**Pneumatic knee-assist exoskeleton, right leg**

**Who needs it and why**
- Our research group studies how to help people to rise from a squat or a chair. We need a worn unit that helps one knee to straighten, driven by compressed air. We build it and rebuild it ourselves.

**What it must do**
- Give 50 N m of extension torque at full bend, where rising is hardest. Less is acceptable toward the straight knee.
- Allow 0 to 120 degrees of knee bend, at 120 degrees a second.
- Leave the knee free to move when the air is vented.
- Report the knee's angle to the controller.
- Last 20,000 assisted strokes before a major inspection.

**Fit and size**
- At most 810 g on the leg, without hose.
- Reach no more than 430 mm up the thigh and 320 mm down the shank from the knee axis.
- At most 55 mm thick at the knee.
- Fit thighs up to 460 mm round near the knee and 560 mm round at mid-thigh.
- Go on, adjust and come off without tools.

**Connections (given)**
- Air at 0.7 MPa by a 6 mm hose from an off-board valve.
- 5 V sensor supply by an M8 A-coded three-pole lead.

**Environment and safety**
- Dry laboratory, against clothing and sweat.
- Openings at moving parts to keep fingers out, by ISO 13857.

**Making and cost**
- Ten a year, from a small prototype workshop that assembles by hand.
- No money for moulds, and no composite lay-up.
- Middle cost: low mass and quick repair matter more than the last saving.

## Design

**What 50 N m does to a leg**

The frame does not reach the floor, so each limb takes the torque as a couple between two cuffs. Thigh cuffs 84 and 208 mm above the knee carry 50 N m / 0.124 m = 403 N each. Shank cuffs 131 and 247 mm below it carry 50 / 0.116 = 431 N each. These forces size the cuffs and the link.

**Getting the torque from 0.7 MPa**

1. **An air muscle, not a cylinder.** At a 33 mm lever the pull is 50 / 0.033 = 1,515 N. A cylinder needs 1,515 / 0.7 = 2,164 mm², a 53 mm bore, and stands thicker beside the thigh than the 40 mm tube that can house a muscle. A bought 20 mm braided muscle gives 1,550 N and weighs about 164 g.

2. **A sector pulley of 33 mm pitch radius.** The muscle has 277 mm of active length and shortens by a quarter, 69 mm. Over 120 degrees (2.09 rad) that sets the radius: 69 / 2.09 = 33 mm. Torque is 1,550 N × 0.033 m = 51 N m. A plain lever of that length, square to the rope at mid-travel, would keep only 33 × cos 60° = 16.5 mm at full bend, or 26 N m. A sector is enough, because the joint never makes a full turn.

3. **The muscle hangs inside a tube.** Anchored to the end of the thigh beam, about 30 mm in front of the beam's centre, it would bend the beam with 1,550 × 0.03 = 47 N m. A 40 mm phenolic laminate tube round the muscle takes the pull in compression instead, at about 13 MPa. The muscle swells to 35.4 mm in the 38 mm bore, which leaves 1.3 mm a side when centred.

**Letting the knee go free**

4. **Slack is stored in the muscle.** A vented muscle stays long while the wearer straightens the knee, so up to 69 mm of rope goes slack. The rope's stopper slides into a closed sleeve inside the muscle, with 74.5 mm of travel, and a light spring draws the rope in. At about 5 N the drag is 5 × 0.033 = 0.17 N m. An outside take-up reel would add thickness at the knee. A small acetal roller carries the slack rope; the taut rope passes it with 0.2 mm to spare.

5. **The anchor adjusts the rope.** It is hollow, lets the air in, and screws through the end cap to take up 3 mm or let out 2 mm.

**A thin knee that carries 1,550 N**

6. **One bearing in each wall.** The rope runs 17.5 mm from the inner 6901 bearing's centre and 8.5 mm from the outer one's. The outer bearing therefore takes 1,550 × 17.5 / 26 = 1,043 N. It sits in the removable cover, so a strut under the roof, 17 mm wide and 4.5 mm deep with the roof, leads the load to the tube socket: 1,043 / 76.5 = 14 MPa.

7. **Stops held at both ends.** Two 5 mm hardened pins with polyurethane sleeves meet the link's neck at a lever of 44 mm. At 50 N m that is about 1,140 N. Each pin sits in both frame and cover.

8. **A narrow slot for the link.** It is 5.6 mm high, and the stops' contact lies 10 mm inside it.

**A link that must not twist**

9. **A box tube with a flat neck.** The shin cuff's 431 N acts 79 mm to the side of the link, so the link twists by 34 N m between the cuffs. A 36 × 4 mm aluminium bar would turn about 12 degrees. A 36 × 16 × 1 mm box turns 0.8. Only the neck, 4 mm of 7075, passes through the slot. It sees 50,000 / (4 × 33.8² / 6) = 66 MPa in its own plane.

10. **Dowels carry the drive.** Two 4 mm dowels 31 mm apart take 50 / 0.031 = 1,613 N each. Separately made holes would leave play or fight the press fit, so pulley and neck are reamed together.

**Holding different legs**

11. **Sliding front shells and long bands.** Each thigh shell slides 15 mm either way in a closed sheath and is clamped by a star knob. The shank cuffs reach round the side that the drive presses: calf cuff in front, shin cuff behind. Webbing closes by hook and loop, and foam lines the cuffs.

**Sensor, lead and hose**

12. A flat potentiometer sits on the shaft's end under the cap. Its three-core lead runs under a ridge and a clip, then through the beam to the M8 socket. The hose enters on the tube's axis. An eye on the beam takes a tie for both.

**Making ten a year**

- Frame, covers, cuffs and link ends: PA12, powder printed. No moulds are needed, and closed boxes with thin skins become possible. They need holes to let powder out; bearing seats and pin holes are finished afterwards.
- Pulley, shaft, anchor, coupler and end cap: turned 7075, with milling where they are not round.
- Neck, nut plates and strap loops: laser-cut 7075.
- Link tube and muscle tube: sawn stock, drilled.
- Bought: muscle, bearings, air cartridge, potentiometer, knobs, and a 3 mm rope with swaged ends proof-loaded to 4.5 kN, 2.9 times the pull.

**Assembly and service**

1. Melt in the inserts, bond the tube into the frame, and fit the inner bearing, pins, pads and roller.
2. Join stopper, spring, coupler, muscle, anchor and end cap. Slide them down the tube.
3. Bond the link, and the shaft into the pulley. Screw the pulley to the neck, ream both and press in the dowels. Put the outer bearing and the spacer on the shaft.
4. Lower the link in, lay the rope's end in its pocket and fit the keeper screw. At full bend, set the anchor until the rope is just taut, and lock it.
5. Fit cover, sensor board and cap, then brackets, cuffs, pads and bands.
6. Test for leaks, torque, stops and venting on a dummy leg, starting at low pressure.

For a rope change the cover slides off its bearing.

**Check against the brief**

- 50 N m at full bend: 51 by calculation. Friction could use up the margin, so to be tested. So could about 1.5 mm of give in rope and frame, as the pull falls some 22 N a millimetre. If the torque is short, a longer muscle and a larger pulley must make it up; the reach leaves 40 mm.
- 0 to 120 degrees: the joint meets it, between the stops. At full bend the calf band and the lower thigh band press about 4 mm into each other behind the knee, so comfort there is to be tested.
- 120 degrees a second: to be tested with the real hose and valve.
- Free when vented: met, with 74.5 mm of slack travel for 69 mm of rope; the slack spring's small pull and some friction remain.
- Angle signal, hose and lead: met, by a 5 V potentiometer, a 6 mm push-in cartridge and an M8 A-coded three-pole socket.
- 20,000 strokes: missed, because some nylon corners can't yet be trusted that long at full torque. How thick they must be has to be found on the dummy leg; the other parts are to be tested with them.
- 810 g: missed. I estimate 930 g complete, 15% over, of which the muscle is 164 g. To be weighed. I see no cheap way to shed 120 g, and the thicker corners, the stronger stop and any wider cuffs will add more. Will you accept the extra mass, once it is known?
- Reach: met, 390 mm up with the anchor fully raised, and 280 mm down.
- Thickness at the knee: met, 45.5 mm over the tube socket and beam.
- Thigh girths: met; bands still leave 100 mm tails at 520 and 630 mm.
- No tools to wear it: met, with knobs and hook and loop.
- Fingers: slot met as drawn, at 5.6 mm with the stops' contact 10 mm inside; ISO 13857 asks 10 mm for slots of 4 to 6 mm. Nothing is spare for print tolerance, so the stops must move slightly inward before release.
- Clothing and sweat: the pads peel off for washing; wear and corrosion are to be tested.
- Workshop limits: met, with no moulds or lay-up.
- Quick repair: muscle, rope, covers and cuffs come off by screws, but link, pulley and shaft are replaced as one; the time needed is to be tried.
- Cost: not costed; parts and hours for ten have to be priced before release.

**Trade-offs, and what must change**

- Torque falls to about 25 N m at 60 degrees and almost nothing at the straight knee.
- Some nylon corners at cuffs and brackets are estimated above 20 MPa and need inspection under frequent full torque. A cuff that breaks in mid-rise can cause a fall, so these corners must be thickened until they endure 60,000 full-torque strokes on the dummy leg, three times the asked life, because printed nylon scatters. The flexion stop must not serve as a seat. A tired wearer will sit back on it all the same, so the stop and the parts that load it must be sized for body weight, a load still to be worked out; this adds mass.
- Cuffs that grip the skin also twist the neck. The slot's sill, the frame's cross wall at the upper bracket and the neck's tapped holes then have a finite life, not yet shown to reach 20,000 strokes. It has to be worked out before release, and whatever falls short strengthened; inspect them after 20,000 strokes.
- The coupler's 3 mm end wall gets locally thinner if turning needs a centre hole there, and the frame has one narrow strip between two openings, whose stress is still to be calculated.
- Pulley and neck stay a matched pair.
- Skin pressure under the cuffs at full torque is untested. It has to be measured at rising air pressure before anyone uses full torque, and the cuffs, with the bare band behind the upper thigh, widened away from the knee if it is too high.

The model that follows does not yet have the thicker corners, the stronger stop, the stops' move inward or a wider band and cuffs. The corners, the stops, the skin pressure measurement, the life of sill, cross wall and tapped holes, and the pricing hold up its release; the mass waits for your answer.

design.py (build123d, millimetres) builds the pieces and their assembly, and ends with product, the parts list, where each made piece names the folder of its shop programs. Its other words: bodies: what moves as one, the first standing still; joins: how the copies of a body hold; joints: a tree, each at 0 in the pose drawn; after: joints that move first; holds_by: the pair that keeps a setting, or hand, or load; stops: copies that meet at the end of a range; couples: gears, screws, belts and cables; springs: their two ends; cables: drawn only; order: each copy with the way it comes from, and how far; show: about six seconds of the product at work; stands: false if it is held, hung or bolted down; mounted: what a wall, door or bench holds; comes_out: pulls right out; slings: cloth or cord fast to two bodies; in_place: wound, tied or threaded where it sits; yearly: how many are made in a year; spec: the ratings, loads, sizes and flows of such a product; drives: what moves each axis; tolerances: datums, sizes and fits that matter, by piece. Part 1 of 3:

FILE: design.py
"""Pneumatic knee-assist exoskeleton, right leg: an air muscle in the thigh tube pulls a rope round a sector pulley on the shank link."""
import math

from build123d import *


# Pose. Thigh and shank pieces are drawn about the knee axis: x down the limb, y to the front, z outward, the rope at z = 0.
THIGH_RISE = 15
BEND = 98
FULL_BEND = 120
KNEE_TORQUE = 50  # N m

# Knee housing and cover
HOUSING_R = 57
WALL, LIGHT_WALL, LIGHT_FROM = 2, 1, -135  # the light wall is on the side away from the muscle's pull
EDGE_R = 3
BACK_Z = -17
SPLIT_Z, SILL_Z = -3, -8.6  # the link's slot is under 6 mm high, and the stops lie 10 mm inside it (ISO 13857)
SLOT_SIDE = 25  # the slot's ends stay 8 mm off the link
COVER_Z = 10
FLOOR_Z = BACK_Z + WALL
CEILING_Z = COVER_Z - WALL
LUG_AT, LUG_R = (-30, 49), 11
LUG_ROOT_AT, LUG_ROOT_R = (-46, 52), 4
TAB_AT, TAB_R = (-67, 3.5), 8
DIMPLES_AT, DIMPLE_D, DIMPLE_DEPTH = ((-21, 49), (-51, -4)), 4, 0.6
PILLAR_R = 5
BACK_SCREW_R, BACK_SCREW_ANGLE, BACK_SCREW_SEAT = 50, 62, -6
RIB_T, RIB_H, RIB_COUNT, BACK_RIB_T = 2, 3, 6, 3
THRUST_T, THRUST_TO, THRUST_PLAY = 3, 20, 0.05  # the cover passes its bearing's load to the socket's end
STRUT_W, STRUT_TO = 17, (-46, 9)  # a strut under the cover's roof carries that load
POWDER_HOLE_D, SMALL_POWDER_HOLE_D = 6, 4
PRINT_PLAY = 0.2
LEAD_IN = 0.5

# Bearings 6901, shaft and spacer
BEARING_BORE, BEARING_D, BEARING_W, BEARING_INNER_D = 12, 24, 6, 15.8
SEAT_D, LIP_D, LIP_T = 23.95, 21, 1.5
COVER_SEAT_D = 24.02  # H7: the cover lifts off its bearing for a rope change
BOSS_R = 15
INNER_BEARING_Z = -20.5
OUTER_BEARING_Z = 5.5
JOURNAL_D = 12.01  # m5
PULLEY_BORE, SHAFT_SEAT_D = 13, 12.97
SHAFT_BORE, SHAFT_BORE_DEPTH = 9, 30
COLLAR_D, COLLAR_FLAT = 15.5, 6.5
SPACER_BORE = 12.1
NOSE_D, NOSE_FLAT, NOSE_TOP, NOSE_FLAT_L = 4, 3.5, 17.5, 3.5

# Sector pulley and rope
PITCH_R = 33
ROPE_D = 3  # 7 x 19 steel rope
GROOVE_W = 3.2
PULLEY_R, PULLEY_HUB_R, PULLEY_T = 38, 21, 7.6
RECESS_R, RECESS_DEPTH = 29, 4.6
LEDGE_R, LEDGE_Y = 9.5, COLLAR_FLAT + 0.05  # the flat on the shaft's collar lies against this ledge, which clocks the sensor to the link
SECTOR_FROM, SECTOR_TO = 82, 216
SECTOR_CORNER_R, SECTOR_ROOT_R = 1, 4
BOLT_R, BOLT_ANGLE = 15.5, 90
PIN_PRESS, PIN_SLIP = 0.03, 0.05
DOWEL_D, DOWEL_L, DOWEL_ANGLES = 4, 10, (0, 180)
DOWEL_HOLE_D, DOWEL_PILOT_D, DOWEL_LEAD_IN = 3.98, 3.8, 0.3  # H7, reamed through pulley and neck together; the m6 dowels are tight in both
LIGHTENING_D, LIGHTENING_R, LIGHTENING_FROM, LIGHTENING_PITCH, LIGHTENING_COUNT = 7, 24.5, 83, 22, 6
HUB_HOLE_ANGLES = (250, 290)
NIPPLE_D, NIPPLE_L = 6, 21  # as swaged, on seven rope diameters
POCKET_D, POCKET_L = 6.1, 10  # the nipple bears on the floor of a pocket in the sector's end, which holds it square while the rope is slack
NIPPLE_WAY_R = 44  # the cover's bosses stay 2 mm outside the nipple's corner
KEEPER_D, KEEPER_L, KEEPER_R, KEEPER_ANGLE = 2, 8, 35.7, 89  # a screw across the groove keeps the rope's end in
STROKE = PITCH_R * math.radians(FULL_BEND)
WEB_Z = PULLEY_T / 2 - RECESS_DEPTH

# Stops, and the roller that carries the rope while it is slack; the taut rope runs straight past it
STOP_R, STOP_PIN_D, STOP_PIN_L, STOP_PIN_Z = 49, 5, 24, -15.5  # the pins reach from the housing's floor to its roof
STOP_BOSS_R, STOP_FOOT_R, STOP_SPREAD, STOP_END_PLAY = 5.5, 11, 7, 0.3  # spread: degrees along the wall, each way
BUTTRESS_AT, BUTTRESS_R = (-51, -13), 4  # it leads the flexion stop's load into the beam's rear wall
STOP_PAD_D, STOP_PAD_L = 10, 5
ROLLER_X, ROLLER_PITCH_R, ROLLER_D, ROLLER_W, ROLLER_GAP = -35, 5, 11, 6, 0.2
ROLLER_PIN_D, ROLLER_PIN_L, ROLLER_BORE, ROLLER_PLAY = 4, 16, 4.1, 0.4

# Muscle tube and its socket; lengths run up the thigh from the knee axis
TUBE_Y = PITCH_R
TUBE_D, TUBE_WALL, TUBE_FROM, TUBE_TO = 40, 1, 46.5, 376
GLUE_GAP = 0.2
SOCKET_RELIEF, SLEEVE_RELIEF = (43.2, 60, 124), (41.7, 138, 178)  # bore, from and to, between the glue lands
RELIEF_Y, EAR_LAND = 23, (43, -8)  # the sleeve stays glued along the beam, and the socket under its ear
SOCKET_D, SOCKET_FROM, SOCKET_TO = 45, 44, 130
SLEEVE_D, SLEEVE_TO = 43.5, 183
BAND_D, BAND_TO = 43, 203
SEAM_D, SEAM_W = 42.2, 3
RING_TO = 215  # the collar runs on as a thin ring under the upper bracket's ear
GRIP_RIBS, GRIP_RIB_PITCH, GRIP_RIB_L, GRIP_RIB_W, GRIP_RIB_H = 9, 12, 14, 1.6, 0.4  # on the collar, degrees apart
ROPE_WAY_D = 24  # the coupler's flange may pass
CAP_T, CAP_SPIGOT_D, CAP_SPIGOT_L, CAP_POCKET_D, CAP_RIM_T, CAP_FLAT_D = 3.5, 37.6, 6.5, 35, 1.2, 20
END_SCREW_D, END_SCREW_L, END_SCREW_BELOW = 2.5, 4, 4  # it keeps the cap on the tube

# Air muscle: a 20 mm hose in a 25 degree braid. With 20 mm held small by the crimps it swells to 35.4 at most, in the tube's 38 mm bore
FITTING_D, FITTING_L, CRIMP_L = 30, 21, 3
BLADDER_D, BLADDER_BORE, BLADDER_DENSITY = 20, 17.6, 1.43  # g/cm3, rubber and braid
BLADDER_END_D, BLADDER_END_L = 18.8, 80  # the length that draws in as the muscle shortens
END_PORT_D, END_PORT_L, SEAL_BORE_D, SEAL_BORE_L = 14, 17.5, 14.8, 2.4  # M14 x 1 ports with an O-ring bore
HEAD_PORT_L, AIR_WAY_D = 12, 8

# Hollow anchor, which lets the air in; screwed through the cap with a hexagon key, it takes up 3 mm of rope or lets out 2
TAKE_UP, LET_OUT = 3, 2
ANCHOR_KEY, ANCHOR_BORE, ANCHOR_BORE_L = 5, 9, 7
LOCK_NUT_FLATS, LOCK_NUT_H = 17, 3
INLET_D, INLET_L, INLET_GRIP, HOSE_D = 10, 10, 0.08, 6  # cavity of a 6 mm push-in cartridge, whose barbs bite into it
ANCHOR_COLLAR_D, ANCHOR_COLLAR_T, ANCHOR_RELIEF_W = 18, 2, 1.5  # the collar seats on the muscle's head and shuts the O-ring in
ANCHOR_STUD_L = HEAD_PORT_L - 0.5
ANCHOR_TOP = ANCHOR_COLLAR_T + TAKE_UP + CAP_T + LOCK_NUT_H + LET_OUT
HEAD_AT = TUBE_TO - TAKE_UP - ANCHOR_COLLAR_T

# Coupler with stopper and slack spring
COUPLER_LOWEST = 46.5
COUPLER_FLANGE_D, COUPLER_FLANGE_T, COUPLER_FLATS = 22, 3, 19
COUPLER_SEAT_D, COUPLER_HEAD_L = 18, 5.5
SEAL_GROOVE_D, SEAL_GROOVE_W = 12.4, 2.2
COUPLER_THREAD_TO, COUPLER_SLEEVE_D, COUPLER_L = 17, 10.6, 110
COUPLER_BORE, COUPLER_TAP_L = 9, 11
NUT_D, NUT_L, NUT_HEAD_D, NUT_HEAD_L, NUT_FLATS, NUT_HOLE, NUT_MOUTH_D = 10, 9, 12.5, 3, 10, 3.5, 5.5
NUT_RELIEF_D, NUT_RELIEF_W = 8.6, 1.5
RING_D, RING_BORE, RING_L, RING_POCKET_D = 37.4, 18.1, 5, 35
STOPPER_D, STOPPER_L, STOPPER_HEAD_D, STOPPER_HEAD_L = 6, 21, 8.8, 2.5  # as swaged
SLACK_TRAVEL = 74.5
COUPLER_DEPTH = NUT_L + STOPPER_L + STOPPER_HEAD_L + SLACK_TRAVEL
SPRING_D, SPRING_WIRE, SPRING_COILS, SPRING_FREE = 7.8, 0.5, 27, 110
COUPLER_AT = COUPLER_LOWEST + PITCH_R * math.radians(FULL_BEND - BEND)
ACTIVE_L = HEAD_AT - 2 * FITTING_L - COUPLER_LOWEST - COUPLER_HEAD_L

# Thigh beam: its section as (y, z), and the fairing up to the cover's tab
BEAM_FROM, BEAM_TO, BEAM_WALL = 50, 278, 1.4
TAIL_FROM, TAIL_WALL = 233, 0.9  # above the upper bracket the beam carries only the tether
BEAM_FRONT, BEAM_BEVEL, BEAM_REAR, BEAM_FACE, BEAM_BACK = 17, -5, -12, -5, -23
BEAM_SECTION = [(BEAM_FRONT, BEAM_FACE), (BEAM_BEVEL, BEAM_FACE), (BEAM_REAR, -13), (BEAM_REAR, BEAM_BACK), (BEAM_FRONT, BEAM_BACK)]
BEAM_LUGS, BEAM_LUG_L, BEAM_LUG_H, BEAM_LUG_Z = (146, 160), 6, 1.5, -18  # on its rear edge
BEAM_RIBS, BEAM_RIB_PITCH, BEAM_RIB_L, BEAM_RIBS_AT = 9, 6, 5, (-228, 0)
FAIRING_FROM, FAIRING_TOP_TO, FAIRING_TO, FAIRING_W = HOUSING_R + PRINT_PLAY, 76, 128, 19
BEAM_POWDER_HOLES, BEAM_WINDOW_AT, BEAM_WINDOW = (84, 160), 254, (38, 20)
TIE_EYE_L, TIE_EYE_W, TIE_EYE_T, TIE_SLOT = 5, 10, 4, (2.5, 5)  # a cable tie takes the tether's pull off hose and lead
CORE_D, LEAD_Y, LEAD_HOLE_D, LEAD_IN_AT, LEAD_OUT_AT, LEAD_OUT_Z = 1, 8, 5, (-140, 6), 216, -17.5
PLUG_HOLE_D, LEAD_WAY_Z = 6.5, -14  # the sensor plug passes
CLIP_R, CLIP_T, CLIP_REACH, CLIP_GAP = 4.5, 2, 7, 0.6

# Sensor cap and board
HEART_HUB_R, HEART_R, HEART_FROM, HEART_TO = 27, 50, -18, 126
HEART_CORNER_R, HEART_ROOT_R, HEART_Z, HEART_WALL, HEART_EDGE_R = 8, 2, 20, 1, 1.2
DUCT_ANGLE, DUCT_KNEE, DUCT_TO, DUCT_H, DUCT_END_H = 174, 42, 54, 7.5, 2.8  # the ridge over the lead
CAP_SCREW_R, CAP_SCREW_ANGLE, POST_R = 15.5, 112, 4
KEY_D, KEY_HOLE, KEY_ANGLE, BOARD_KEY_R, CAP_KEY_R = 2.2, 3, 52, 16.5, 26.5  # two pegs let board and cap go on one way only
BOARD_Z, BOARD_T, BOARD_R, BOARD_HOLE, BOARD_SCREW_HOLE = 14, 1, 20.5, 6, 3.7  # the board centres itself on the shaft before it is clamped
POT_W, POT_L, POT_T, POT_ROTOR_D, POT_PIN_PITCH = 11, 12, 2.1, 7, 2.5
HEADER_X, HEADER_L, HEADER_W, HEADER_H, PLUG_L = -14.5, 4.3, 5, 2.9, 5  # JST SH, 3 poles

# Shank link: a box tube bears the cuffs' twist, and a flat neck runs in the housing's slot
LINK_L, LINK_W, LINK_T, LINK_WALL, LINK_EDGE = 280, 36, 16, 1, 1
LINK_FROM, LINK_TIP_W, LINK_TIP_L, LINK_TIP_R = 60.5, 14, 14, 8
FLARE_W, FLARE_FROM, FLARE_TO = 48, 58.5, 80
BOND = 0.1
NECK_T, NECK_TO, HEAD_R, HEAD_BLEND_R = 4, 100, 19.5, 10
NECK_WINDOW_FROM, NECK_WINDOW_TO, NECK_WINDOW_W, PEG_D = 64, 95, 20, 6
HEAD_FLAT_R, HEAD_FLAT_ANGLE = 15, 255  # a flat lightens the idle side of the neck's head
RAIL_T, CROSS_T = 1.2, 3
NECK_W = LINK_W - 2 * (LINK_WALL + BOND)
NECK_FACE = -PULLEY_T / 2
NECK_BACK = NECK_FACE - NECK_T
LINK_FACE = NECK_FACE + BOND + LINK_WALL
LINK_BACK = LINK_FACE - LINK_T
CORE_BACK = LINK_BACK + LINK_WALL + BOND
LINK_TO = LINK_L - LINK_TIP_L
STOP_LEAN = math.degrees(math.asin((NECK_W + STOP_PAD_D) / 2 / STOP_R))
STOP_ANGLES = (STOP_LEAN, -FULL_BEND - STOP_LEAN)

# Cuffs are drawn about their band: x toward the wearer, y to the front, z down the limb.
# The bands are drawn round a leg whose knee is on the hinge: with the link on its stop, its four centres lie near one line through it
WEBBING_W, WEBBING_T, SLOT_L, SLOT_W, BAR_D = 38, 1, 40, 3.5, 9
SEWN_LAP, HOOKED_LAP = 10, 55  # what lies round the leg, after the straight run from the bar
LOWER_THIGH_LAP, UPPER_THIGH_LAP = 130, 200  # spare length: with the shells slid out, thighs of 520 and 630 mm girth leave tails of 100 mm
CUFF_W = 48
PAD_T = 6  # the leg squeezes a pad to half
SKIN, WEB_T, WEB_AT = 1.2, 0.9, 9  # brackets, shells and cuffs are closed boxes with two webs
SCREW_BOSS_R, SCREW_WELL_D = 6, 9.4

# Thigh brackets and front shells
THIGH_CUFFS = (84, 208)
THIGH_CENTRE, THIGH_BAND_R = (102, -21), 68
UPPER_THIGH_CENTRE, UPPER_THIGH_BAND_R = (108, -28), 75
PLATE_X, PLATE_LOW, PLATE_WING, PLATE_SEAT, WING_T = -BEAM_BACK, -53, -53, 4, 1
SIDE_CENTRE, SIDE_R, SIDE_PAD_END = (104, -24), 73, 86  # the curved wall under the side pad
ARM_Y, ARM_T, ARM_TO, WING_TO, WING_RAKE, ARM_SIDE_T, ARM_EDGE_R = 67, 1.5, 97, 45, 8, 1.8, 1.5
BED_T, BED_PLAY = 1.2, 0.3  # the arm is a closed sheath round the shell
MOUTH_L, MOUTH_T, MOUTH_TAPER = 9, 2.8, 6  # a collar round its mouth bears the shell's prying
BRACKET_SCREWS = ((-6, 17), (-6, -17))  # into the beam
BRACKET_BOLTS, BOLT_SEAT = ((59, 0), (59, 12)), 6  # through an ear on the tube's sleeve into a nut plate; they bear the band's prying
EAR_WALL, EAR_CHEEK, EAR_FOOT, EAR_HEEL, EAR_TOE = 4, 2.5, 3, -65, 37  # heel and toe are angles round the tube; a nylon frame needs these ears
EAR_LIPS = (0, 3)  # the upper ear, which the band pulls, runs on past its nut plate
NUT_PLATE_L, NUT_PLATE_W, NUT_PLATE_T, CUFF_THREAD = 20, 8, 6, 4
SLIT_Y, SLIT_FROM, SLIT_TO, SLIT_WIDE, SPY_HOLE_AT = -18, -15, -46, 3.4, (-28, 4)
SLIT_BACK_T, SLIT_BACK_W, SCREW_WEB_T = 2, 10, 4  # a doubler behind the slit, and a cross web at each screw
WING_RIB_T, WING_RIB_H, STUD_D, STUD_H = 1.5, 1.5, 4, 1  # a rib along the wing's end, and a stud on the end of the bar
WING_WINDOW_AT, WING_WINDOW = (22, -40), (60, 18)
CELL_PITCH, PLATE_WINDOW_Y, PLATE_WINDOW = 16.5, 32, (32, 11)  # they lighten the box and let its powder out
BED_WINDOW_X, BED_WINDOW, WALL_WINDOW_Y, WALL_WINDOW = 57, (36, 12), -12, (40, 12)  # in the middle cell
BRACKET_HOLES = (((27, -34), SMALL_POWDER_HOLE_D), ((37, 39), 18))
SHELL_T, SHELL_FROM, SHELL_CREST, SHELL_R, SHELL_BACK_R, SHELL_END = 13, 45, 112, 72, 40, 67
SHELL_RAIL_W, SHELL_HOLE_AT = 2.6, (127, 58)
KNOB_X, KNOB_Z, CUFF_TRAVEL, KNOB_SLOT_W, LAND_W, LAND_H = 52, -10, 15, 5.6, 17, 1.5
NUT_BOSS_D, NUT_WEB, NUT_POCKET = 13, 4.3, 8.3
FRONT_PAD_T = 3  # it slides over the side pad's free end
BRACKET_W = CUFF_W + 2 * BED_PLAY + 2 * ARM_SIDE_T
BED_Y = ARM_Y - SHELL_T - BED_PLAY
SHELL_CENTRE = (SHELL_CREST, ARM_Y - SHELL_T - SHELL_R)

# Shank cuffs. The drive presses the calf cuff on the front of the leg and the shin cuff on its back, so each reaches round that side
SHANK_CUFFS = (131, 247)
CALF_CENTRE, CALF_BAND_R, CALF_FRONT, CALF_REAR = (104, 14), 62, 101, 216
SHIN_CENTRE, SHIN_BAND_R, SHIN_FRONT, SHIN_REAR = (90, 25), 56, 157, 266
CALF_BACK_R, CALF_ROOT_SKIN, CALF_ROOT = 63, 2, (2, 38)  # the root is 20 deep, with thicker skins and no hole
CALF_BAR_D = 10  # the calf band is the tautest
CUFF_TIP_R, CUFF_HEEL_R, CALF_RIB_T, SHIN_RIB_T = 2.5, 3, 3.6, 2
CUFF_SEAT, LONG_INSERT_L = 7.4, 8  # from the link to the bolts' heads, and the inserts behind the link's wall
CUFF_SCREW_Y = (-11, 11)  # on the side that the leg lifts
CALF_HOLES, SHIN_HOLES = ((33, -19), (57, 67)), ((39, -22), (25.5, 25))  # they let the powder out, away from the calf cuff's root
CUFF_LIP_T, CUFF_LIP_H = 2.5, 6
TONGUE_TOP, TONGUE_FRONT, TONGUE_T = -48, 44, 1.4
CUFF_WINDOW_AT, CUFF_WINDOW = (33, -35), (9, 14)
LOOP_T, LOOP_W, LOOP_TAB_W, LOOP_TAIL, LOOP_NECK, LOOP_SHOULDER, LOOP_REACH, LOOP_BAR_W = 2, 47, 12, 5.5, 5, 12, 21, 5.5
CALF_LOOP_ANGLE, CALF_LOOP_RISE = 142, 4.3
SHIN_LOOP_BAR_AT, SHIN_LOOP_WAY = (34, 57.5), 45
SEAT_TO, SEAT_H, SEAT_RAKE, SEAT_WEB_T, SEAT_WEB_R = 9, 10.5, 4, 2, 18
SEAT_W = 2 * WEB_AT + SEAT_WEB_T  # the loop's seat stands on both webs, which are thicker under it
CUFF_STUD_Z, CUFF_STUD_BELOW = 16, 3  # a stud beside the loop's seat
TONGUE_RIB_L, TONGUE_RIB_T = 8, 2  # across the tongue's end

# Lead box under the beam
BOX_FROM, BOX_TO, BOX_LOW, BOX_FACE, BOX_WALL = 210, 250, -43, -5, 1
BOX_RIBS, BOX_RIB_PITCH, BOX_SCREWS = 6, 5, (-31, -38)
JACK_Y, JACK_Z, JACK_HOLE, JACK_PANEL = -32.5, -14.5, 10.2, 2  # M8 A-coded socket

# Fasteners: clearance hole, insert (outside, length), button head (diameter, height, key), countersunk head (diameter, height, key)
CLEAR = {2.5: 2.9, 3: 3.4, 4: 4.5, 5: 5.5}
INSERT = {3: (4, 4), 4: (5, 6)}
BUTTON = {2.5: (4.7, 1.4, 1.5), 3: (5.7, 1.65, 2), 4: (7.6, 2.2, 2.5)}
SUNK = {3: (6.72, 1.86, 2), 4: (8.96, 2.48, 2.5)}

UP = (Align.CENTER, Align.CENTER, Align.MIN)
DOWN = (Align.CENTER, Align.CENTER, Align.MAX)


def polar(radius, angle, centre=(0, 0)):
    return (centre[0] + radius * math.cos(math.radians(angle)), centre[1] + radius * math.sin(math.radians(angle)))


ROLLER_AT = (ROLLER_X, TUBE_Y - ROLLER_PITCH_R - ROLLER_GAP)
NOTCH_AT = (THRUST_PLAY - SOCKET_FROM, TUBE_Y - SOCKET_D / 2 - 2 * PRINT_PLAY)
STOPS_AT = [polar(STOP_R, a) for a in STOP_ANGLES]
BACK_SCREW_AT = polar(BACK_SCREW_R, BACK_SCREW_ANGLE)
CAP_SCREWS_AT = [polar(CAP_SCREW_R, CAP_SCREW_ANGLE + 120 * k) for k in range(3)]
BOLTS_AT = [polar(BOLT_R, BOLT_ANGLE + 120 * k) for k in range(3)]
DOWELS_AT = [polar(BOLT_R, a) for a in DOWEL_ANGLES]
LIGHTENING_AT = [polar(LIGHTENING_R, LIGHTENING_FROM + LIGHTENING_PITCH * k) for k in range(LIGHTENING_COUNT)] + [polar(BOLT_R, a) for a in HUB_HOLE_ANGLES]
KEEPER_AT = polar(KEEPER_R, KEEPER_ANGLE)
NIPPLE_AT = polar(PITCH_R, SECTOR_FROM)
BOARD_KEY_AT = polar(BOARD_KEY_R, KEY_ANGLE)
BEAM_INSERTS_AT = [(z - cuff, y) for cuff in THIGH_CUFFS for y, z in BRACKET_SCREWS]
BOLT_ROW_Y, BOLT_ROW_Z, BOLT_PITCH = BRACKET_BOLTS[0][0], (BRACKET_BOLTS[0][1] + BRACKET_BOLTS[1][1]) / 2, BRACKET_BOLTS[1][1] - BRACKET_BOLTS[0][1]
NUT_PLATES_AT = [(BOLT_ROW_Z - cuff, BOLT_ROW_Y, BEAM_BACK + EAR_WALL) for cuff in THIGH_CUFFS]
BRACKET_REST_AT, REST_R = (-THIGH_CUFFS[0] - CUFF_W / 2 + 1, BED_Y - 3), 3.5  # the thigh presses the lower bracket on this post
LINK_INSERTS_AT = [(cuff + z, y) for cuff, y in zip(SHANK_CUFFS, CUFF_SCREW_Y) for z in (-WEB_AT, WEB_AT)]
PLATE_BAR_AT = (PLATE_X + BAR_D / 2, PLATE_LOW + BAR_D / 2)
SHELL_BAR_AT = polar(SHELL_R + BAR_D / 2 + BOND, SHELL_END, SHELL_CENTRE)
CALF_R, SHIN_R = CALF_BAND_R + PAD_T / 2, SHIN_BAND_R + PAD_T / 2
CALF_BAR_AT = polar(CALF_R + CALF_BAR_D / 2 + BOND, CALF_REAR, CALF_CENTRE)
SHIN_BAR_AT = polar(SHIN_R + BAR_D / 2 + BOND, SHIN_REAR, SHIN_CENTRE)
CALF_TIP_AT = polar(CALF_R + CUFF_TIP_R + BOND, CALF_FRONT, CALF_CENTRE)
SHIN_TIP_AT = polar(SHIN_R + CUFF_TIP_R + BOND, SHIN_FRONT, SHIN_CENTRE)
CALF_BACK_AT = (CALF_BACK_R - LINK_BACK, LINK_W / 2)
CALF_LOOP_BAR_AT, CALF_LOOP_WAY = polar(CALF_BACK_R + CALF_LOOP_RISE, CALF_LOOP_ANGLE, CALF_BACK_AT), CALF_LOOP_ANGLE - 90
NIPPLE_SEAT = Plane((*NIPPLE_AT, 0), x_dir=(0, 0, 1), z_dir=(*polar(1, SECTOR_FROM - 90), 0))
ALONG_TUBE = Plane(origin=(0, TUBE_Y, 0), x_dir=(0, 0, 1), z_dir=(-1, 0, 0))


# ---------------------------------------------------------------- outlines and features that pieces share

def heading(a, b):
    """Direction of the line that leaves circle a and meets circle b. A circle is (x, y, r); r < 0 is passed clockwise."""
    return math.degrees(math.atan2(b[1] - a[1], b[0] - a[0]) - math.asin((b[2] - a[2]) / math.dist(a[:2], b[:2])))


def touch(circle, way):
    return polar(circle[2], way - 90, circle)


def turn_of(circle, way_in, way_out):
    return (way_out - way_in) % 360 if circle[2] > 0 else -((way_in - way_out) % 360)


def belted(circles):
    """The face inside a belt round the circles."""
    ways = [heading(a, b) for a, b in zip(circles, circles[1:] + circles[:1])]
    edges = []
    for k, circle in enumerate(circles):
        way_in, way_out = ways[k - 1], ways[k]
        middle = way_in + turn_of(circle, way_in, way_out) / 2
        edges.append(Edge.make_three_point_arc(*(touch(circle, w) for w in (way_in, middle, way_out))))
        edges.append(Edge.make_line(touch(circle, way_out), touch(circles[(k + 1) % len(circles)], way_out)))
    return Face(Wire(edges))


def housing_outline(inset=0):
    return belted([(0, 0, HOUSING_R - inset), (*LUG_AT, LUG_R - inset), (*LUG_ROOT_AT, LUG_ROOT_R - inset)])


def light_side():
    """The part of the housing's floor and ceiling that lies away from the muscle and the stops."""
    far = 2 * HOUSING_R
    with BuildSketch() as side:
        Circle(HOUSING_R - 2 * WALL)
        Polygon((0, 0), (0, far), (-far, 0), polar(far, LIGHT_FROM), align=None, mode=Mode.SUBTRACT)
        with Locations(*STOPS_AT):
            Circle(STOP_FOOT_R, mode=Mode.SUBTRACT)
    return side.sketch


def sector_outline(hub_r, rim_r, start, end, corner_r, root_r, nose=0):
    """A hub with a sector on it: the shape of the pulley, which the sensor cap repeats. A nose sets its first edge forward."""
    rim_start, hub_start = (start - math.degrees(math.asin(nose / radius)) for radius in (rim_r, hub_r))
    with BuildSketch() as outline:
        with BuildLine():
            CenterArc((0, 0), rim_r, rim_start, end - rim_start)
            Line(polar(rim_r, end), polar(hub_r, end))
            CenterArc((0, 0), hub_r, end, 360 - end + hub_start)
            Line(polar(hub_r, hub_start), polar(rim_r, rim_start))
        make_face()
        fillet(outline.vertices().sort_by_distance((0, 0, 0))[2:], corner_r)
        fillet(outline.vertices().sort_by_distance((0, 0, 0))[:2], root_r)
    return outline.sketch


def pulley_outline():
    return sector_outline(PULLEY_HUB_R, PULLEY_R, SECTOR_FROM, SECTOR_TO, SECTOR_CORNER_R, SECTOR_ROOT_R, POCKET_L)


def half_section(points, plane=Plane.XZ):
    """A closed (radius, height) profile to revolve."""
    with BuildSketch(plane) as section:
        Polygon(*points, align=None)
    return section.sketch


def ring_profile(bore, outside, low, high, edge):
    r, big = bore / 2, outside / 2
    return [(r, low), (big - edge, low), (big, low + edge), (big, high - edge), (big - edge, high), (r, high)]


def posts(places, radius, low, high):
    """Round posts along z, to add or to take away."""
    return [Solid.make_cylinder(radius, high - low, Plane((*place, low))) for place in places]


def bores(places, d, mouth, floor, lead_in=LEAD_IN):
    """Flat-bottomed holes along z from mouth to floor, with a chamfer at the mouth."""
    way = math.copysign(1, floor - mouth)
    section = half_section([(0, mouth), (d / 2 + lead_in, mouth), (d / 2, mouth + way * lead_in), (d / 2, floor), (0, floor)]).face()
    return [Pos(*place) * Solid.revolve(section, 360, Axis.Z) for place in places]


def stop_bosses(low, high):
    """Seats of the stop pins, each tied to the housing's wall."""
    outlines = [belted([(*polar(STOP_R, a), STOP_BOSS_R), *[(*polar(HOUSING_R - WALL, a + side * STOP_SPREAD), WALL / 2) for side in (-1, 1)]]) for a in STOP_ANGLES]
    return [Solid.extrude(Pos(0, 0, low) * outline, (0, 0, high - low)) for outline in outlines]


def strap_path(circles, first_lap, last_lap):
    """Centre line of a strap round the circles, as its start, its direction there, and steps of (length, 0) or (radius, turn)."""
    ways = [heading(a, b) for a, b in zip(circles, circles[1:])]
    ways = [ways[0] - math.degrees(first_lap / circles[0][2]), *ways, ways[-1] + math.degrees(last_lap / circles[-1][2])]
    steps = []
    for k, circle in enumerate(circles):
        steps.append((abs(circle[2]), turn_of(circle, ways[k], ways[k + 1])))
        if k + 1 < len(circles):
            steps.append((math.dist(touch(circle, ways[k + 1]), touch(circles[k + 1], ways[k + 1])), 0))
    return touch(circles[0], ways[0]), ways[0], steps


def band_path(leg, sewn_bar, hooked_bar, hooked_bar_d, guides=(), hooked_lap=HOOKED_LAP, sewn_bar_d=BAR_D):
    """A band is sewn round one bar, passes round the leg, any guides and the other bar, and is hooked back on itself."""
    under = [leg, *guides]
    over = [(x, y, -(r + WEBBING_T + PRINT_PLAY)) for x, y, r in under]
    circles = [over[0], (*sewn_bar, -(sewn_bar_d + WEBBING_T) / 2), *under, (*hooked_bar, -(hooked_bar_d + WEBBING_T) / 2), *over[::-1]]
    return strap_path(circles, SEWN_LAP, hooked_lap)


def slot_angle(radius):
    """The arc that a strap slot takes beside its bar."""
    return math.degrees((BAR_D / 2 + SLOT_W) / radius)


def pad_path(centre, radius, start, end, thickness=PAD_T):
    """A pad that lines an arc from the angle start to the angle end."""
    return polar(radius - thickness / 2, start, centre), start + math.copysign(90, end - start), [(radius - thickness / 2, end - start)]


def cuff_pad_path(centre, radius, front, rear):
    return pad_path(centre, radius, front + slot_angle(radius) / 2, rear - slot_angle(radius))


def inset(circles, skin):
    return [(x, y, r - skin) for x, y, r in circles]


def cells(section, width):
    """The three hollows of a box, between its side walls and its webs."""
    side, outer, inner = width / 2 - SKIN, WEB_AT + WEB_T / 2, WEB_AT - WEB_T / 2
    return [Solid.extrude(Pos(0, 0, low) * face, (0, 0, high - low)) for face in section.faces() for low, high in ((-side, -outer), (-inner, inner), (outer, side))]


def strap_slot(bar, d=BAR_D):
    """The room for a band; its bar is put in afterwards."""
    return posts([bar], d / 2 + SLOT_W, -SLOT_L / 2, SLOT_L / 2)


def strap_bar(bar, d=BAR_D):
    return posts([bar], d / 2, -SLOT_L / 2, SLOT_L / 2)


def screw_wells(places, seat, depth):
    """Holes along x for countersunk M4 screws, whose heads lie at seat and are reached through a well."""
    head, hole = SUNK[4][0] / 2, CLEAR[4] / 2
    section = half_section([(0, -depth), (hole, -depth), (hole, hole - head), (head, 0), (SCREW_WELL_D / 2, 0), (SCREW_WELL_D / 2, SIDE_R), (0, SIDE_R)]).face()
    return [Location((seat, y, z), (0, 90, 0)) * Solid.revolve(section, 360, Axis.Z) for y, z in places]


def strip(path, thickness):
    """The side view of a strip of even thickness along a path."""
    place, way, steps = path
    edges = [Edge.make_line(polar(thickness / 2, way + 90, place), polar(thickness / 2, way - 90, place))]
    for size, turn in steps:
        if turn:
            radius = math.copysign(size, turn)
            centre = polar(radius, way + 90, place)
            for side in (-thickness / 2, thickness / 2):
                edges.append(Edge.make_three_point_arc(*(touch((*centre, radius + side), way + turn * f) for f in (0, 0.5, 1))))
            way += turn
            place = touch((*centre, radius), way)
        else:
            end = polar(size, way, place)
            edges += [Edge.make_line(polar(thickness / 2, way + side, place), polar(thickness / 2, way + side, end)) for side in (-90, 90)]
            place = end
    edges.append(Edge.make_line(polar(thickness / 2, way + 90, place), polar(thickness / 2, way - 90, place)))
    return Face(Wire(edges))


LOOP_BAR_D, BAND_LIFT = math.hypot(LOOP_BAR_W, LOOP_T), WEBBING_T / 2 + PRINT_PLAY
LOWER_THIGH_BAND = band_path((*THIGH_CENTRE, THIGH_BAND_R), PLATE_BAR_AT, SHELL_BAR_AT, BAR_D, hooked_lap=LOWER_THIGH_LAP)
UPPER_THIGH_BAND = band_path((*UPPER_THIGH_CENTRE, UPPER_THIGH_BAND_R), PLATE_BAR_AT, SHELL_BAR_AT, BAR_D, hooked_lap=UPPER_THIGH_LAP)
CALF_BAND = band_path((*CALF_CENTRE, CALF_BAND_R), CALF_BAR_AT, CALF_LOOP_BAR_AT, LOOP_BAR_D,
                      [(*CALF_TIP_AT, CUFF_TIP_R + BAND_LIFT), (*CALF_BACK_AT, CALF_BACK_R + BAND_LIFT)], HOOKED_LAP / 4, CALF_BAR_D)
SHIN_BAND = band_path((*SHIN_CENTRE, SHIN_BAND_R), SHIN_BAR_AT, SHIN_LOOP_BAR_AT, LOOP_BAR_D)
FRONT_PAD = pad_path(SHELL_CENTRE, SHELL_R, 90, SHELL_END + slot_angle(SHELL_R), FRONT_PAD_T)
SIDE_PAD_LOW = PLATE_BAR_AT[1] + BAR_D / 2 + SLOT_W
SIDE_PAD = ((SIDE_CENTRE[0] - SIDE_R + PAD_T / 2, SIDE_PAD_LOW), 90, [(SIDE_CENTRE[1] - SIDE_PAD_LOW, 0), (SIDE_R - PAD_T / 2, SIDE_PAD_END - 180)])
CALF_PAD = cuff_pad_path(CALF_CENTRE, CALF_R, CALF_FRONT, CALF_REAR)
SHIN_PAD = cuff_pad_path(SHIN_CENTRE, SHIN_R, SHIN_FRONT, SHIN_REAR)


# ---------------------------------------------------------------- thigh frame and covers

def beam_hollow():
    """The inside of beam and fairing. At each of the brackets' screws it spares a cross wall, with a hole for the lead."""
    with BuildPart() as hollow:
        with BuildSketch(Plane.YZ.offset(BEAM_WALL - BEAM_TO)):
            Polygon(*BEAM_SECTION, align=None)
            offset(amount=-BEAM_WALL, kind=Kind.INTERSECTION)
            with Locations((TUBE_Y, 0)):
                Circle(TUBE_D / 2 + GLUE_GAP + BEAM_WALL, mode=Mode.SUBTRACT)
        extrude(amount=BEAM_TO - FAIRING_FROM - 2 * BEAM_WALL, dir=(1, 0, 0))
        with BuildSketch(Plane.YZ.offset(BEAM_WALL - BEAM_TO)) as tail:
            Polygon(*BEAM_SECTION, align=None)
            offset(amount=-TAIL_WALL, kind=Kind.INTERSECTION)
            fillet(tail.vertices(), TAIL_WALL)
            with Locations((TUBE_Y, 0)):
                Circle(TUBE_D / 2 + GLUE_GAP + TAIL_WALL, mode=Mode.SUBTRACT)
        extrude(amount=BEAM_TO - BEAM_WALL - TAIL_FROM, dir=(1, 0, 0))
        with BuildSketch(Plane.XZ.offset(-BEAM_BEVEL - 1 - BEAM_WALL)):
            Polygon((-FAIRING_FROM - WALL, BEAM_FACE - 3), (-FAIRING_FROM - WALL, CEILING_Z - BEAM_WALL), (-FAIRING_TOP_TO, CEILING_Z - BEAM_WALL), (-FAIRING_TO - 5, BEAM_FACE - 3), align=None)
        extrude(amount=FAIRING_W - 5, dir=(0, 1, 0))
        for x, _ in BEAM_INSERTS_AT:
            with BuildSketch(Plane.YZ.offset(x)):
                Rectangle(2 * SOCKET_D, 2 * SOCKET_D)
                with Locations((LEAD_IN_AT[1], LEAD_WAY_Z)):
                    Circle(PLUG_HOLE_D / 2, mode=Mode.SUBTRACT)
            extrude(amount=WALL / 2, both=True, mode=Mode.SUBTRACT)
    return hollow.part


def bracket_ear(lip):
    """A wall between two cheeks on the tube's sleeve. The nut plate slides in behind it from the front."""
    low, top, back = BOLT_ROW_Y - NUT_PLATE_W / 2, BOLT_ROW_Y + NUT_PLATE_W / 2 + lip, BEAM_BACK + EAR_WALL + NUT_PLATE_T + PRINT_PLAY
    with BuildPart() as ear:
        with BuildSketch(Plane.YZ):
            Polygon(polar(TUBE_D / 2, EAR_HEEL, (TUBE_Y, 0)), (low - EAR_FOOT, BEAM_BACK), (top, BEAM_BACK), (top, BEAM_FACE),
                    polar(SEAM_D / 2 - PRINT_PLAY, EAR_TOE, (TUBE_Y, 0)), (TUBE_Y, 0), align=None)
        extrude(amount=NUT_PLATE_L / 2 + PRINT_PLAY + EAR_CHEEK, both=True)
        with BuildSketch(Plane.YZ):
            with Locations((low, BEAM_BACK + EAR_WALL)):
                Rectangle(2 * NUT_PLATE_W, NUT_PLATE_T + PRINT_PLAY, align=Align.MIN)
            with Locations((TUBE_Y, back + SKIN)):
                Rectangle(SOCKET_D, SOCKET_D, align=Align.MIN)
        extrude(amount=NUT_PLATE_L / 2 + PRINT_PLAY, both=True, mode=Mode.SUBTRACT)
        add(posts([(side * BOLT_PITCH / 2, BOLT_ROW_Y) for side in (-1, 1)], CLEAR[CUFF_THREAD] / 2, BEAM_BACK, 0), mode=Mode.SUBTRACT)
    return ear.part

def make_thigh_frame():
    bore_r = TUBE_D / 2 + GLUE_GAP
    bearing_top = INNER_BEARING_Z + BEARING_W
    boss_end = INNER_BEARING_Z - LIP_T
    with BuildPart() as frame:
        # inner half of the knee housing
        extrude(Pos(0, 0, BACK_Z) * housing_outline(), SPLIT_Z - BACK_Z, dir=(0, 0, 1))
        fillet(frame.faces().sort_by(Axis.Z)[0].edges(), EDGE_R)
        # hollow beam and its fairing
        with BuildSketch(Plane.YZ.offset(-BEAM_TO)) as beam:
            Polygon(*BEAM_SECTION, align=None)
            fillet(beam.vertices(), BEAM_WALL + 0.4)
        extrude(amount=BEAM_TO - BEAM_FROM, dir=(1, 0, 0))
        with BuildSketch(Plane.XZ.offset(-BEAM_BEVEL - 1)):
            Polygon((-FAIRING_FROM, BEAM_FACE - 1), (-FAIRING_FROM, CEILING_Z), (-FAIRING_TOP_TO, CEILING_Z), (-FAIRING_TO, BEAM_FACE), (-FAIRING_TO, BEAM_FACE - 1), align=None)
        extrude(amount=FAIRING_W, dir=(0, 1, 0))
        add(beam_hollow(), mode=Mode.SUBTRACT)
        extrude(Pos(0, 0, FLOOR_Z) * housing_outline(WALL), COVER_Z - FLOOR_Z, dir=(0, 0, 1), mode=Mode.SUBTRACT)
        extrude(Pos(0, 0, BACK_Z + LIGHT_WALL) * light_side(), WALL, dir=(0, 0, 1), mode=Mode.SUBTRACT)
        # slot in which the shank link swings
        with BuildSketch(Plane.XY.offset(SILL_Z)):
            side, far = SLOT_SIDE, 2 * HOUSING_R
            Polygon((0, side), (far, side), (far, -far), polar(far, -FULL_BEND, polar(side, -FULL_BEND - 90)), polar(side, -FULL_BEND - 90), align=None)
        extrude(amount=COVER_Z - FLOOR_Z, dir=(0, 0, 1), mode=Mode.SUBTRACT)
        # bearing boss and the ribs behind the floor
        add(posts([(0, 0)], BOSS_R, boss_end, bearing_top))
        for angle in range(0, 360, 360 // RIB_COUNT):
            with BuildSketch(Plane.XZ.rotated((0, 0, angle))):
                Polygon((BOSS_R - 1, BACK_Z + 1), (BOSS_R - 1, BACK_Z - RIB_H - 1), (HOUSING_R - 5, BACK_Z - 0.5), (HOUSING_R - 5, BACK_Z + 1), align=None)
            extrude(amount=BACK_RIB_T / 2, both=True)
        # socket, sleeve and collar round the tube
        revolve(half_section([(0, SOCKET_FROM), (SOCKET_D / 2 - 1, SOCKET_FROM), (SOCKET_D / 2, SOCKET_FROM + 1), (SOCKET_D / 2, SOCKET_TO - 1),
                              (SEAM_D / 2, SOCKET_TO), (SEAM_D / 2, SOCKET_TO + SEAM_W), (SLEEVE_D / 2, SOCKET_TO + SEAM_W + 1), (SLEEVE_D / 2, SLEEVE_TO - 1),
                              (SEAM_D / 2, SLEEVE_TO), (BAND_D / 2, SLEEVE_TO + 1), (BAND_D / 2, BAND_TO),
                              (SEAM_D / 2, BAND_TO), (SEAM_D / 2, RING_TO), (0, RING_TO)],
                             Plane(ALONG_TUBE.origin, x_dir=(0, 1, 0), z_dir=(0, 0, 1))), Axis(ALONG_TUBE.origin, (1, 0, 0)))
        # ribs on the collar and on the beam's face, lugs on its rear edge, and the eye for the tether's tie
        with BuildSketch(ALONG_TUBE.offset((SLEEVE_TO + BAND_TO - GRIP_RIB_L) / 2)):
            with PolarLocations(BAND_D / 2, GRIP_RIBS, -GRIP_RIB_PITCH * (GRIP_RIBS - 1) / 2, GRIP_RIB_PITCH * GRIP_RIBS):
                Rectangle(2 * GRIP_RIB_H, GRIP_RIB_W)
        extrude(amount=GRIP_RIB_L)
        with BuildSketch(Plane.XY.offset(BEAM_FACE)):
            with Locations(BEAM_RIBS_AT):
                with GridLocations(BEAM_RIB_PITCH, 1, BEAM_RIBS, 1):
                    Rectangle(BEAM_RIB_PITCH / 2, BEAM_RIB_L)
        extrude(amount=GRIP_RIB_H)
        with BuildSketch(Plane.XZ.offset(-BEAM_REAR)):
            with Locations(*[(-x, BEAM_LUG_Z) for x in BEAM_LUGS]):
                RectangleRounded(BEAM_LUG_L, BEAM_LUG_L, BEAM_LUG_H)
        extrude(amount=BEAM_LUG_H)
        with BuildSketch(Plane.XY.offset(BEAM_BACK)):
            with Locations((-BEAM_TO, BEAM_FRONT - TIE_EYE_W)):
                Rectangle(TIE_EYE_L, TIE_EYE_W, align=(Align.MAX, Align.CENTER))
                Rectangle(*TIE_SLOT, align=(Align.MAX, Align.CENTER), mode=Mode.SUBTRACT)
        extrude(amount=TIE_EYE_T)
        # pillars for screws, stop pins and the roller
        add(posts([LUG_AT], PILLAR_R, BACK_Z + 1, CEILING_Z))
        add(posts([TAB_AT], PILLAR_R, BEAM_FACE - 2, CEILING_Z))
        add(posts([BACK_SCREW_AT], PILLAR_R + 0.5, BACK_Z + 1, SPLIT_Z))
        add(stop_bosses(BACK_Z + 1, SILL_Z) + posts([BUTTRESS_AT], BUTTRESS_R, BACK_Z + 1, SILL_Z))
        add(posts([ROLLER_AT], ROLLER_PIN_D + 0.5, BACK_Z + 1, -ROLLER_W / 2 - ROLLER_PLAY))
        add(posts(BEAM_INSERTS_AT, PILLAR_R, BEAM_BACK, BEAM_BACK + INSERT[4][1] + 2))
        # rest and ears for the brackets
        add(posts([BRACKET_REST_AT], REST_R, BEAM_BACK, EAR_LAND[1]))
        add([Pos(x, 0, 0) * bracket_ear(lip) for (x, _, _), lip in zip(NUT_PLATES_AT, EAR_LIPS)])
        # tube seat and rope way
        add([ALONG_TUBE * seat for seat in bores([(0, 0)], 2 * bore_r, RING_TO, TUBE_FROM, 0.3)], mode=Mode.SUBTRACT)
        add([ALONG_TUBE * way for way in posts([(0, 0)], bore_r, BAND_TO - 1, BEAM_TO + 1) + posts([(0, 0)], ROPE_WAY_D / 2, SOCKET_FROM - 1, TUBE_FROM + 1)], mode=Mode.SUBTRACT)
        for (bore, start, end), land, corner in ((SOCKET_RELIEF, EAR_LAND, (Align.MIN, Align.MAX)), (SLEEVE_RELIEF, (RELIEF_Y, SOCKET_D / 2), Align.MAX)):
            with BuildSketch(Plane.YZ.offset(-end)):
                with Locations((TUBE_Y, 0)):
                    Circle(bore / 2)
                with Locations(land):
                    Rectangle(SOCKET_D, SOCKET_D, align=corner, mode=Mode.SUBTRACT)
            extrude(amount=end - start, mode=Mode.SUBTRACT)
        # bearing seat, pin holes, insert holes
        add(bores([(0, 0)], SEAT_D, bearing_top, INNER_BEARING_Z) + posts([(0, 0)], LIP_D / 2, boss_end, bearing_top), mode=Mode.SUBTRACT)
        add(bores(STOPS_AT, STOP_PIN_D - PIN_PRESS, SILL_Z, STOP_PIN_Z, 0.3), mode=Mode.SUBTRACT)
        add(bores([ROLLER_AT], ROLLER_PIN_D - PIN_PRESS, -ROLLER_W / 2 - ROLLER_PLAY, -ROLLER_PIN_L / 2, 0.3), mode=Mode.SUBTRACT)
        add(posts([LUG_AT, TAB_AT], INSERT[4][0] / 2, CEILING_Z - INSERT[4][1] - 4, CEILING_Z), mode=Mode.SUBTRACT)
        add(posts(BEAM_INSERTS_AT, INSERT[4][0] / 2, BEAM_BACK, BEAM_BACK + INSERT[4][1] + 1), mode=Mode.SUBTRACT)
        add(posts([BACK_SCREW_AT], CLEAR[3] / 2, BACK_Z, SPLIT_Z) + posts([BACK_SCREW_AT], BUTTON[3][0] / 2 + 0.5, boss_end, BACK_SCREW_SEAT), mode=Mode.SUBTRACT)
        # holes that let the powder out, and the lead's way in and out
        with BuildSketch(Plane.XY.offset(BEAM_BACK)):
            with Locations(*[(-x, (BEAM_FRONT + BEAM_REAR) / 2) for x in BEAM_POWDER_HOLES]):
                Circle(POWDER_HOLE_D / 2)
            with Locations((-BEAM_WINDOW_AT, (BEAM_FRONT + BEAM_REAR) / 2)):
                RectangleRounded(*BEAM_WINDOW, PILLAR_R)
        extrude(amount=2 * BEAM_WALL, mode=Mode.SUBTRACT)
        with BuildSketch(Plane.XY.offset(BEAM_FACE)):
            with Locations(LEAD_IN_AT):
                SlotOverall(3 * LEAD_HOLE_D, LEAD_HOLE_D)
        extrude(amount=-BEAM_WALL - 0.2, mode=Mode.SUBTRACT)
        with Locations(Location((-LEAD_OUT_AT, BEAM_REAR, LEAD_OUT_Z), (90, 0, 0))):
            Cylinder(PLUG_HOLE_D / 2, 4 * BEAM_WALL, mode=Mode.SUBTRACT)
    return frame.part


def make_knee_cover():
    bearing_top, roof = OUTER_BEARING_Z + BEARING_W, COVER_Z - LIGHT_WALL
    with BuildPart() as cover:
        extrude(Pos(0, 0, SPLIT_Z) * housing_outline(), COVER_Z - SPLIT_Z, dir=(0, 0, 1))
        fillet(cover.faces().sort_by(Axis.Z)[-1].edges(), EDGE_R)
        extrude(Pos(0, 0, CEILING_Z) * belted([(*TAB_AT, TAB_R), (-HEART_HUB_R, 0, TAB_R + 4)]), WALL, dir=(0, 0, 1))
        extrude(Pos(0, 0, SPLIT_Z) * housing_outline(WALL), CEILING_Z - SPLIT_Z, dir=(0, 0, 1), mode=Mode.SUBTRACT)
        extrude(Pos(0, 0, roof) * light_side(), WALL, dir=(0, 0, -1), mode=Mode.SUBTRACT)
        # bosses for the stop pins and the back screw, clear of the nipple's way
        add(stop_bosses(SPLIT_Z, roof) + posts([BACK_SCREW_AT], PILLAR_R + 0.5, SPLIT_Z, roof))
        add(posts([(0, 0)], NIPPLE_WAY_R, SPLIT_Z, CEILING_Z - RIB_H / 2), mode=Mode.SUBTRACT)
        # strut from the bearing, and the notch round the tube's socket, walled where it bears on the socket's end
        extrude(Pos(0, 0, OUTER_BEARING_Z) * belted([(0, 0, STRUT_W / 2), (*STRUT_TO, STRUT_W / 2)]), CEILING_Z - OUTER_BEARING_Z, dir=(0, 0, 1))
        with BuildSketch(Plane.XY.offset(SPLIT_Z)):
            with Locations((NOTCH_AT[0] + THRUST_T, NOTCH_AT[1] - THRUST_T)):
                Rectangle(SOCKET_D, THRUST_TO - NOTCH_AT[1] + THRUST_T, align=(Align.MAX, Align.MIN))
            add(housing_outline(WALL / 2), mode=Mode.INTERSECT)
        extrude(amount=CEILING_Z - SPLIT_Z, dir=(0, 0, 1))
        with Locations(NOTCH_AT):
            Box(SOCKET_D, 2 * SOCKET_D, SOCKET_D, align=(Align.MAX, Align.MIN, Align.CENTER), mode=Mode.SUBTRACT)
        # bearing boss, ribs, posts for the sensor board, boss for the roller's pin
        add(posts([(0, 0)], BOSS_R, OUTER_BEARING_Z, bearing_top + LIP_T))
        with BuildSketch(Plane.XY.offset(roof)):
            with PolarLocations((HOUSING_R + BOSS_R) / 2 - 1, RIB_COUNT, start_angle=CAP_SCREW_ANGLE - 120):
                Rectangle(HOUSING_R - BOSS_R, RIB_T)
            with Locations(LUG_AT):
                Circle(PILLAR_R + 1, mode=Mode.SUBTRACT)
        extrude(amount=CEILING_Z - RIB_H / 2 - roof)
        add(posts(CAP_SCREWS_AT, POST_R, CEILING_Z - RIB_H / 2, BOARD_Z))
        add(posts([BOARD_KEY_AT, polar(CAP_KEY_R, KEY_ANGLE)], KEY_D / 2, roof, BOARD_Z + 2 * BOARD_T))
        add(posts([ROLLER_AT], ROLLER_PIN_D + 0.5, ROLLER_W / 2 + ROLLER_PLAY, CEILING_Z))
        add(bores([(0, 0)], COVER_SEAT_D, OUTER_BEARING_Z, bearing_top) + posts([(0, 0)], LIP_D / 2, OUTER_BEARING_Z, BOARD_Z), mode=Mode.SUBTRACT)
        add(bores(STOPS_AT, STOP_PIN_D + PIN_SLIP, SPLIT_Z, STOP_PIN_Z + STOP_PIN_L + STOP_END_PLAY), mode=Mode.SUBTRACT)
        add(bores([ROLLER_AT], ROLLER_PIN_D + PIN_SLIP, ROLLER_W / 2 + ROLLER_PLAY, ROLLER_PIN_L / 2 + 0.5), mode=Mode.SUBTRACT)
        add(posts([LUG_AT, TAB_AT], CLEAR[4] / 2, CEILING_Z, COVER_Z) + posts(DIMPLES_AT, DIMPLE_D / 2, COVER_Z - DIMPLE_DEPTH, COVER_Z), mode=Mode.SUBTRACT)
        add(posts(CAP_SCREWS_AT, INSERT[3][0] / 2, BOARD_Z - INSERT[3][1] - 1.5, BOARD_Z), mode=Mode.SUBTRACT)
        add(posts([BACK_SCREW_AT], INSERT[3][0] / 2, SPLIT_Z, SPLIT_Z + INSERT[3][1] + 2), mode=Mode.SUBTRACT)
    return cover.part


def make_sensor_cap():
    outline = sector_outline(HEART_HUB_R, HEART_R, HEART_FROM, HEART_TO, HEART_CORNER_R, HEART_ROOT_R)
    with BuildPart() as cap:
        extrude(Pos(0, 0, COVER_Z) * outline, HEART_Z - COVER_Z, dir=(0, 0, 1))
        fillet(cap.faces().sort_by(Axis.Z)[-1].edges(), HEART_EDGE_R)
        with BuildSketch(Plane.XY.offset(COVER_Z)):
            add(outline)
            offset(amount=-HEART_WALL)
        extrude(amount=HEART_Z - HEART_WALL - COVER_Z, dir=(0, 0, 1), mode=Mode.SUBTRACT)
        # pillars that press the sensor board onto its posts
        add(posts(CAP_SCREWS_AT, POST_R - 0.5, BOARD_Z + BOARD_T, HEART_Z - HEART_WALL))
        add(posts(CAP_SCREWS_AT, CLEAR[3] / 2, BOARD_Z, HEART_Z), mode=Mode.SUBTRACT)
        # ridge over the lead, open below and at both ends
        for wall, mode in ((0, Mode.ADD), (HEART_WALL, Mode.SUBTRACT)):
            start, end, high, low = HEART_HUB_R - HEART_WALL - wall, DUCT_TO + wall, COVER_Z + DUCT_H - wall, COVER_Z + DUCT_END_H - wall
            with BuildSketch(Plane.XZ.rotated((0, 0, DUCT_ANGLE))):
                Polygon((start, COVER_Z), (end, COVER_Z), (end, low), (DUCT_KNEE, low), (HEART_HUB_R, high), (start, high), align=None)
            extrude(amount=LEAD_HOLE_D / 2 + HEART_WALL - wall, both=True, mode=mode)
    return cap.part


def make_lead_clip():
    """Under the cover's screw; its finger presses the sensor lead on the cover."""
    with BuildPart() as clip:
        extrude(belted([(0, 0, CLIP_R), (0, CLIP_REACH - CLIP_R / 2, CLIP_R / 2)]), CLIP_T, dir=(0, 0, 1))
        add(posts([(0, 0)], CLEAR[4] / 2, 0, CLIP_T), mode=Mode.SUBTRACT)
        with Locations((0, LEAD_Y - TAB_AT[1] - 1.5 * CORE_D - PRINT_PLAY, 0)):
            Box(2 * CLIP_R, CLIP_REACH, CLIP_GAP, align=(Align.CENTER, Align.MIN, Align.MIN), mode=Mode.SUBTRACT)
    return clip.part


def make_lead_box():
    length, height, depth = BOX_TO - BOX_FROM, BEAM_REAR - 2 * PRINT_PLAY - BOX_LOW, BOX_FACE + PLATE_X
    middle = (-(BOX_FROM + BOX_TO) / 2, BOX_LOW + height / 2)
    screws = [(z - THIGH_CUFFS[1], SLIT_Y) for z in BOX_SCREWS]
    with BuildPart() as box:
        with BuildSketch(Plane.XY.offset(-PLATE_X)):
            with Locations(middle):
                RectangleRounded(length, height, EDGE_R)
        extrude(amount=depth)
        with BuildSketch(Plane.XY.offset(BOX_FACE)):
            with Locations(middle):
                with GridLocations(1, BOX_RIB_PITCH, 1, BOX_RIBS):
                    SlotOverall(length - 2 * EDGE_R, BOX_RIB_PITCH / 2)
        extrude(amount=0.8)
        with BuildSketch(Plane.XY.offset(-PLATE_X)):
            with Locations((middle[0] + (JACK_PANEL - BOX_WALL) / 2, middle[1])):
                RectangleRounded(length - BOX_WALL - JACK_PANEL, height - 2 * BOX_WALL, EDGE_R - BOX_WALL)
        extrude(amount=depth - BOX_WALL, mode=Mode.SUBTRACT)
        add(posts(screws, 3.2, -PLATE_X, BOX_FACE - BOX_WALL))
        add(posts(screws, 1.15, -PLATE_X, -PLATE_X + 9), mode=Mode.SUBTRACT)  # pilots for 2.9 thread-forming screws
        with Locations(Location((-BOX_TO, JACK_Y, JACK_Z), (0, 90, 0))):
            Cylinder(JACK_HOLE / 2, 3 * JACK_PANEL, mode=Mode.SUBTRACT)
        with Locations(Location((-LEAD_OUT_AT, BEAM_REAR, LEAD_OUT_Z), (90, 0, 0))):
            Cylinder(PLUG_HOLE_D / 2, 4 * BOX_WALL, mode=Mode.SUBTRACT)
    return box.part


# ---------------------------------------------------------------- muscle line; z runs up the thigh

def make_muscle_tube():
    with BuildPart() as tube:
        with BuildSketch():
            Circle(TUBE_D / 2)
            Circle(TUBE_D / 2 - TUBE_WALL, mode=Mode.SUBTRACT)
        extrude(amount=TUBE_TO - TUBE_FROM)
        with Locations(Location((0, 0, TUBE_TO - TUBE_FROM - END_SCREW_BELOW), (0, -90, 0))):
            Cylinder(CLEAR[END_SCREW_D] / 2, TUBE_D, align=UP, mode=Mode.SUBTRACT)
    return tube.part


def make_end_cap():
    rim, spigot, thread = TUBE_D / 2, CAP_SPIGOT_D / 2, END_PORT_D / 2
    with BuildPart() as cap:
        revolve(half_section([(thread, 0), (CAP_POCKET_D / 2, 0), (CAP_POCKET_D / 2, -CAP_SPIGOT_L), (spigot - LEAD_IN, -CAP_SPIGOT_L), (spigot, LEAD_IN - CAP_SPIGOT_L),
                              (spigot, 0), (rim, 0), (rim, CAP_RIM_T - LEAD_IN), (rim - LEAD_IN, CAP_RIM_T), (CAP_FLAT_D / 2, CAP_T), (thread, CAP_T)]), Axis.Z)
        with Locations(Location((0, 0, -END_SCREW_BELOW), (0, -90, 0))):
            Cylinder(END_SCREW_D / 2, TUBE_D, align=UP, mode=Mode.SUBTRACT)
    return cap.part
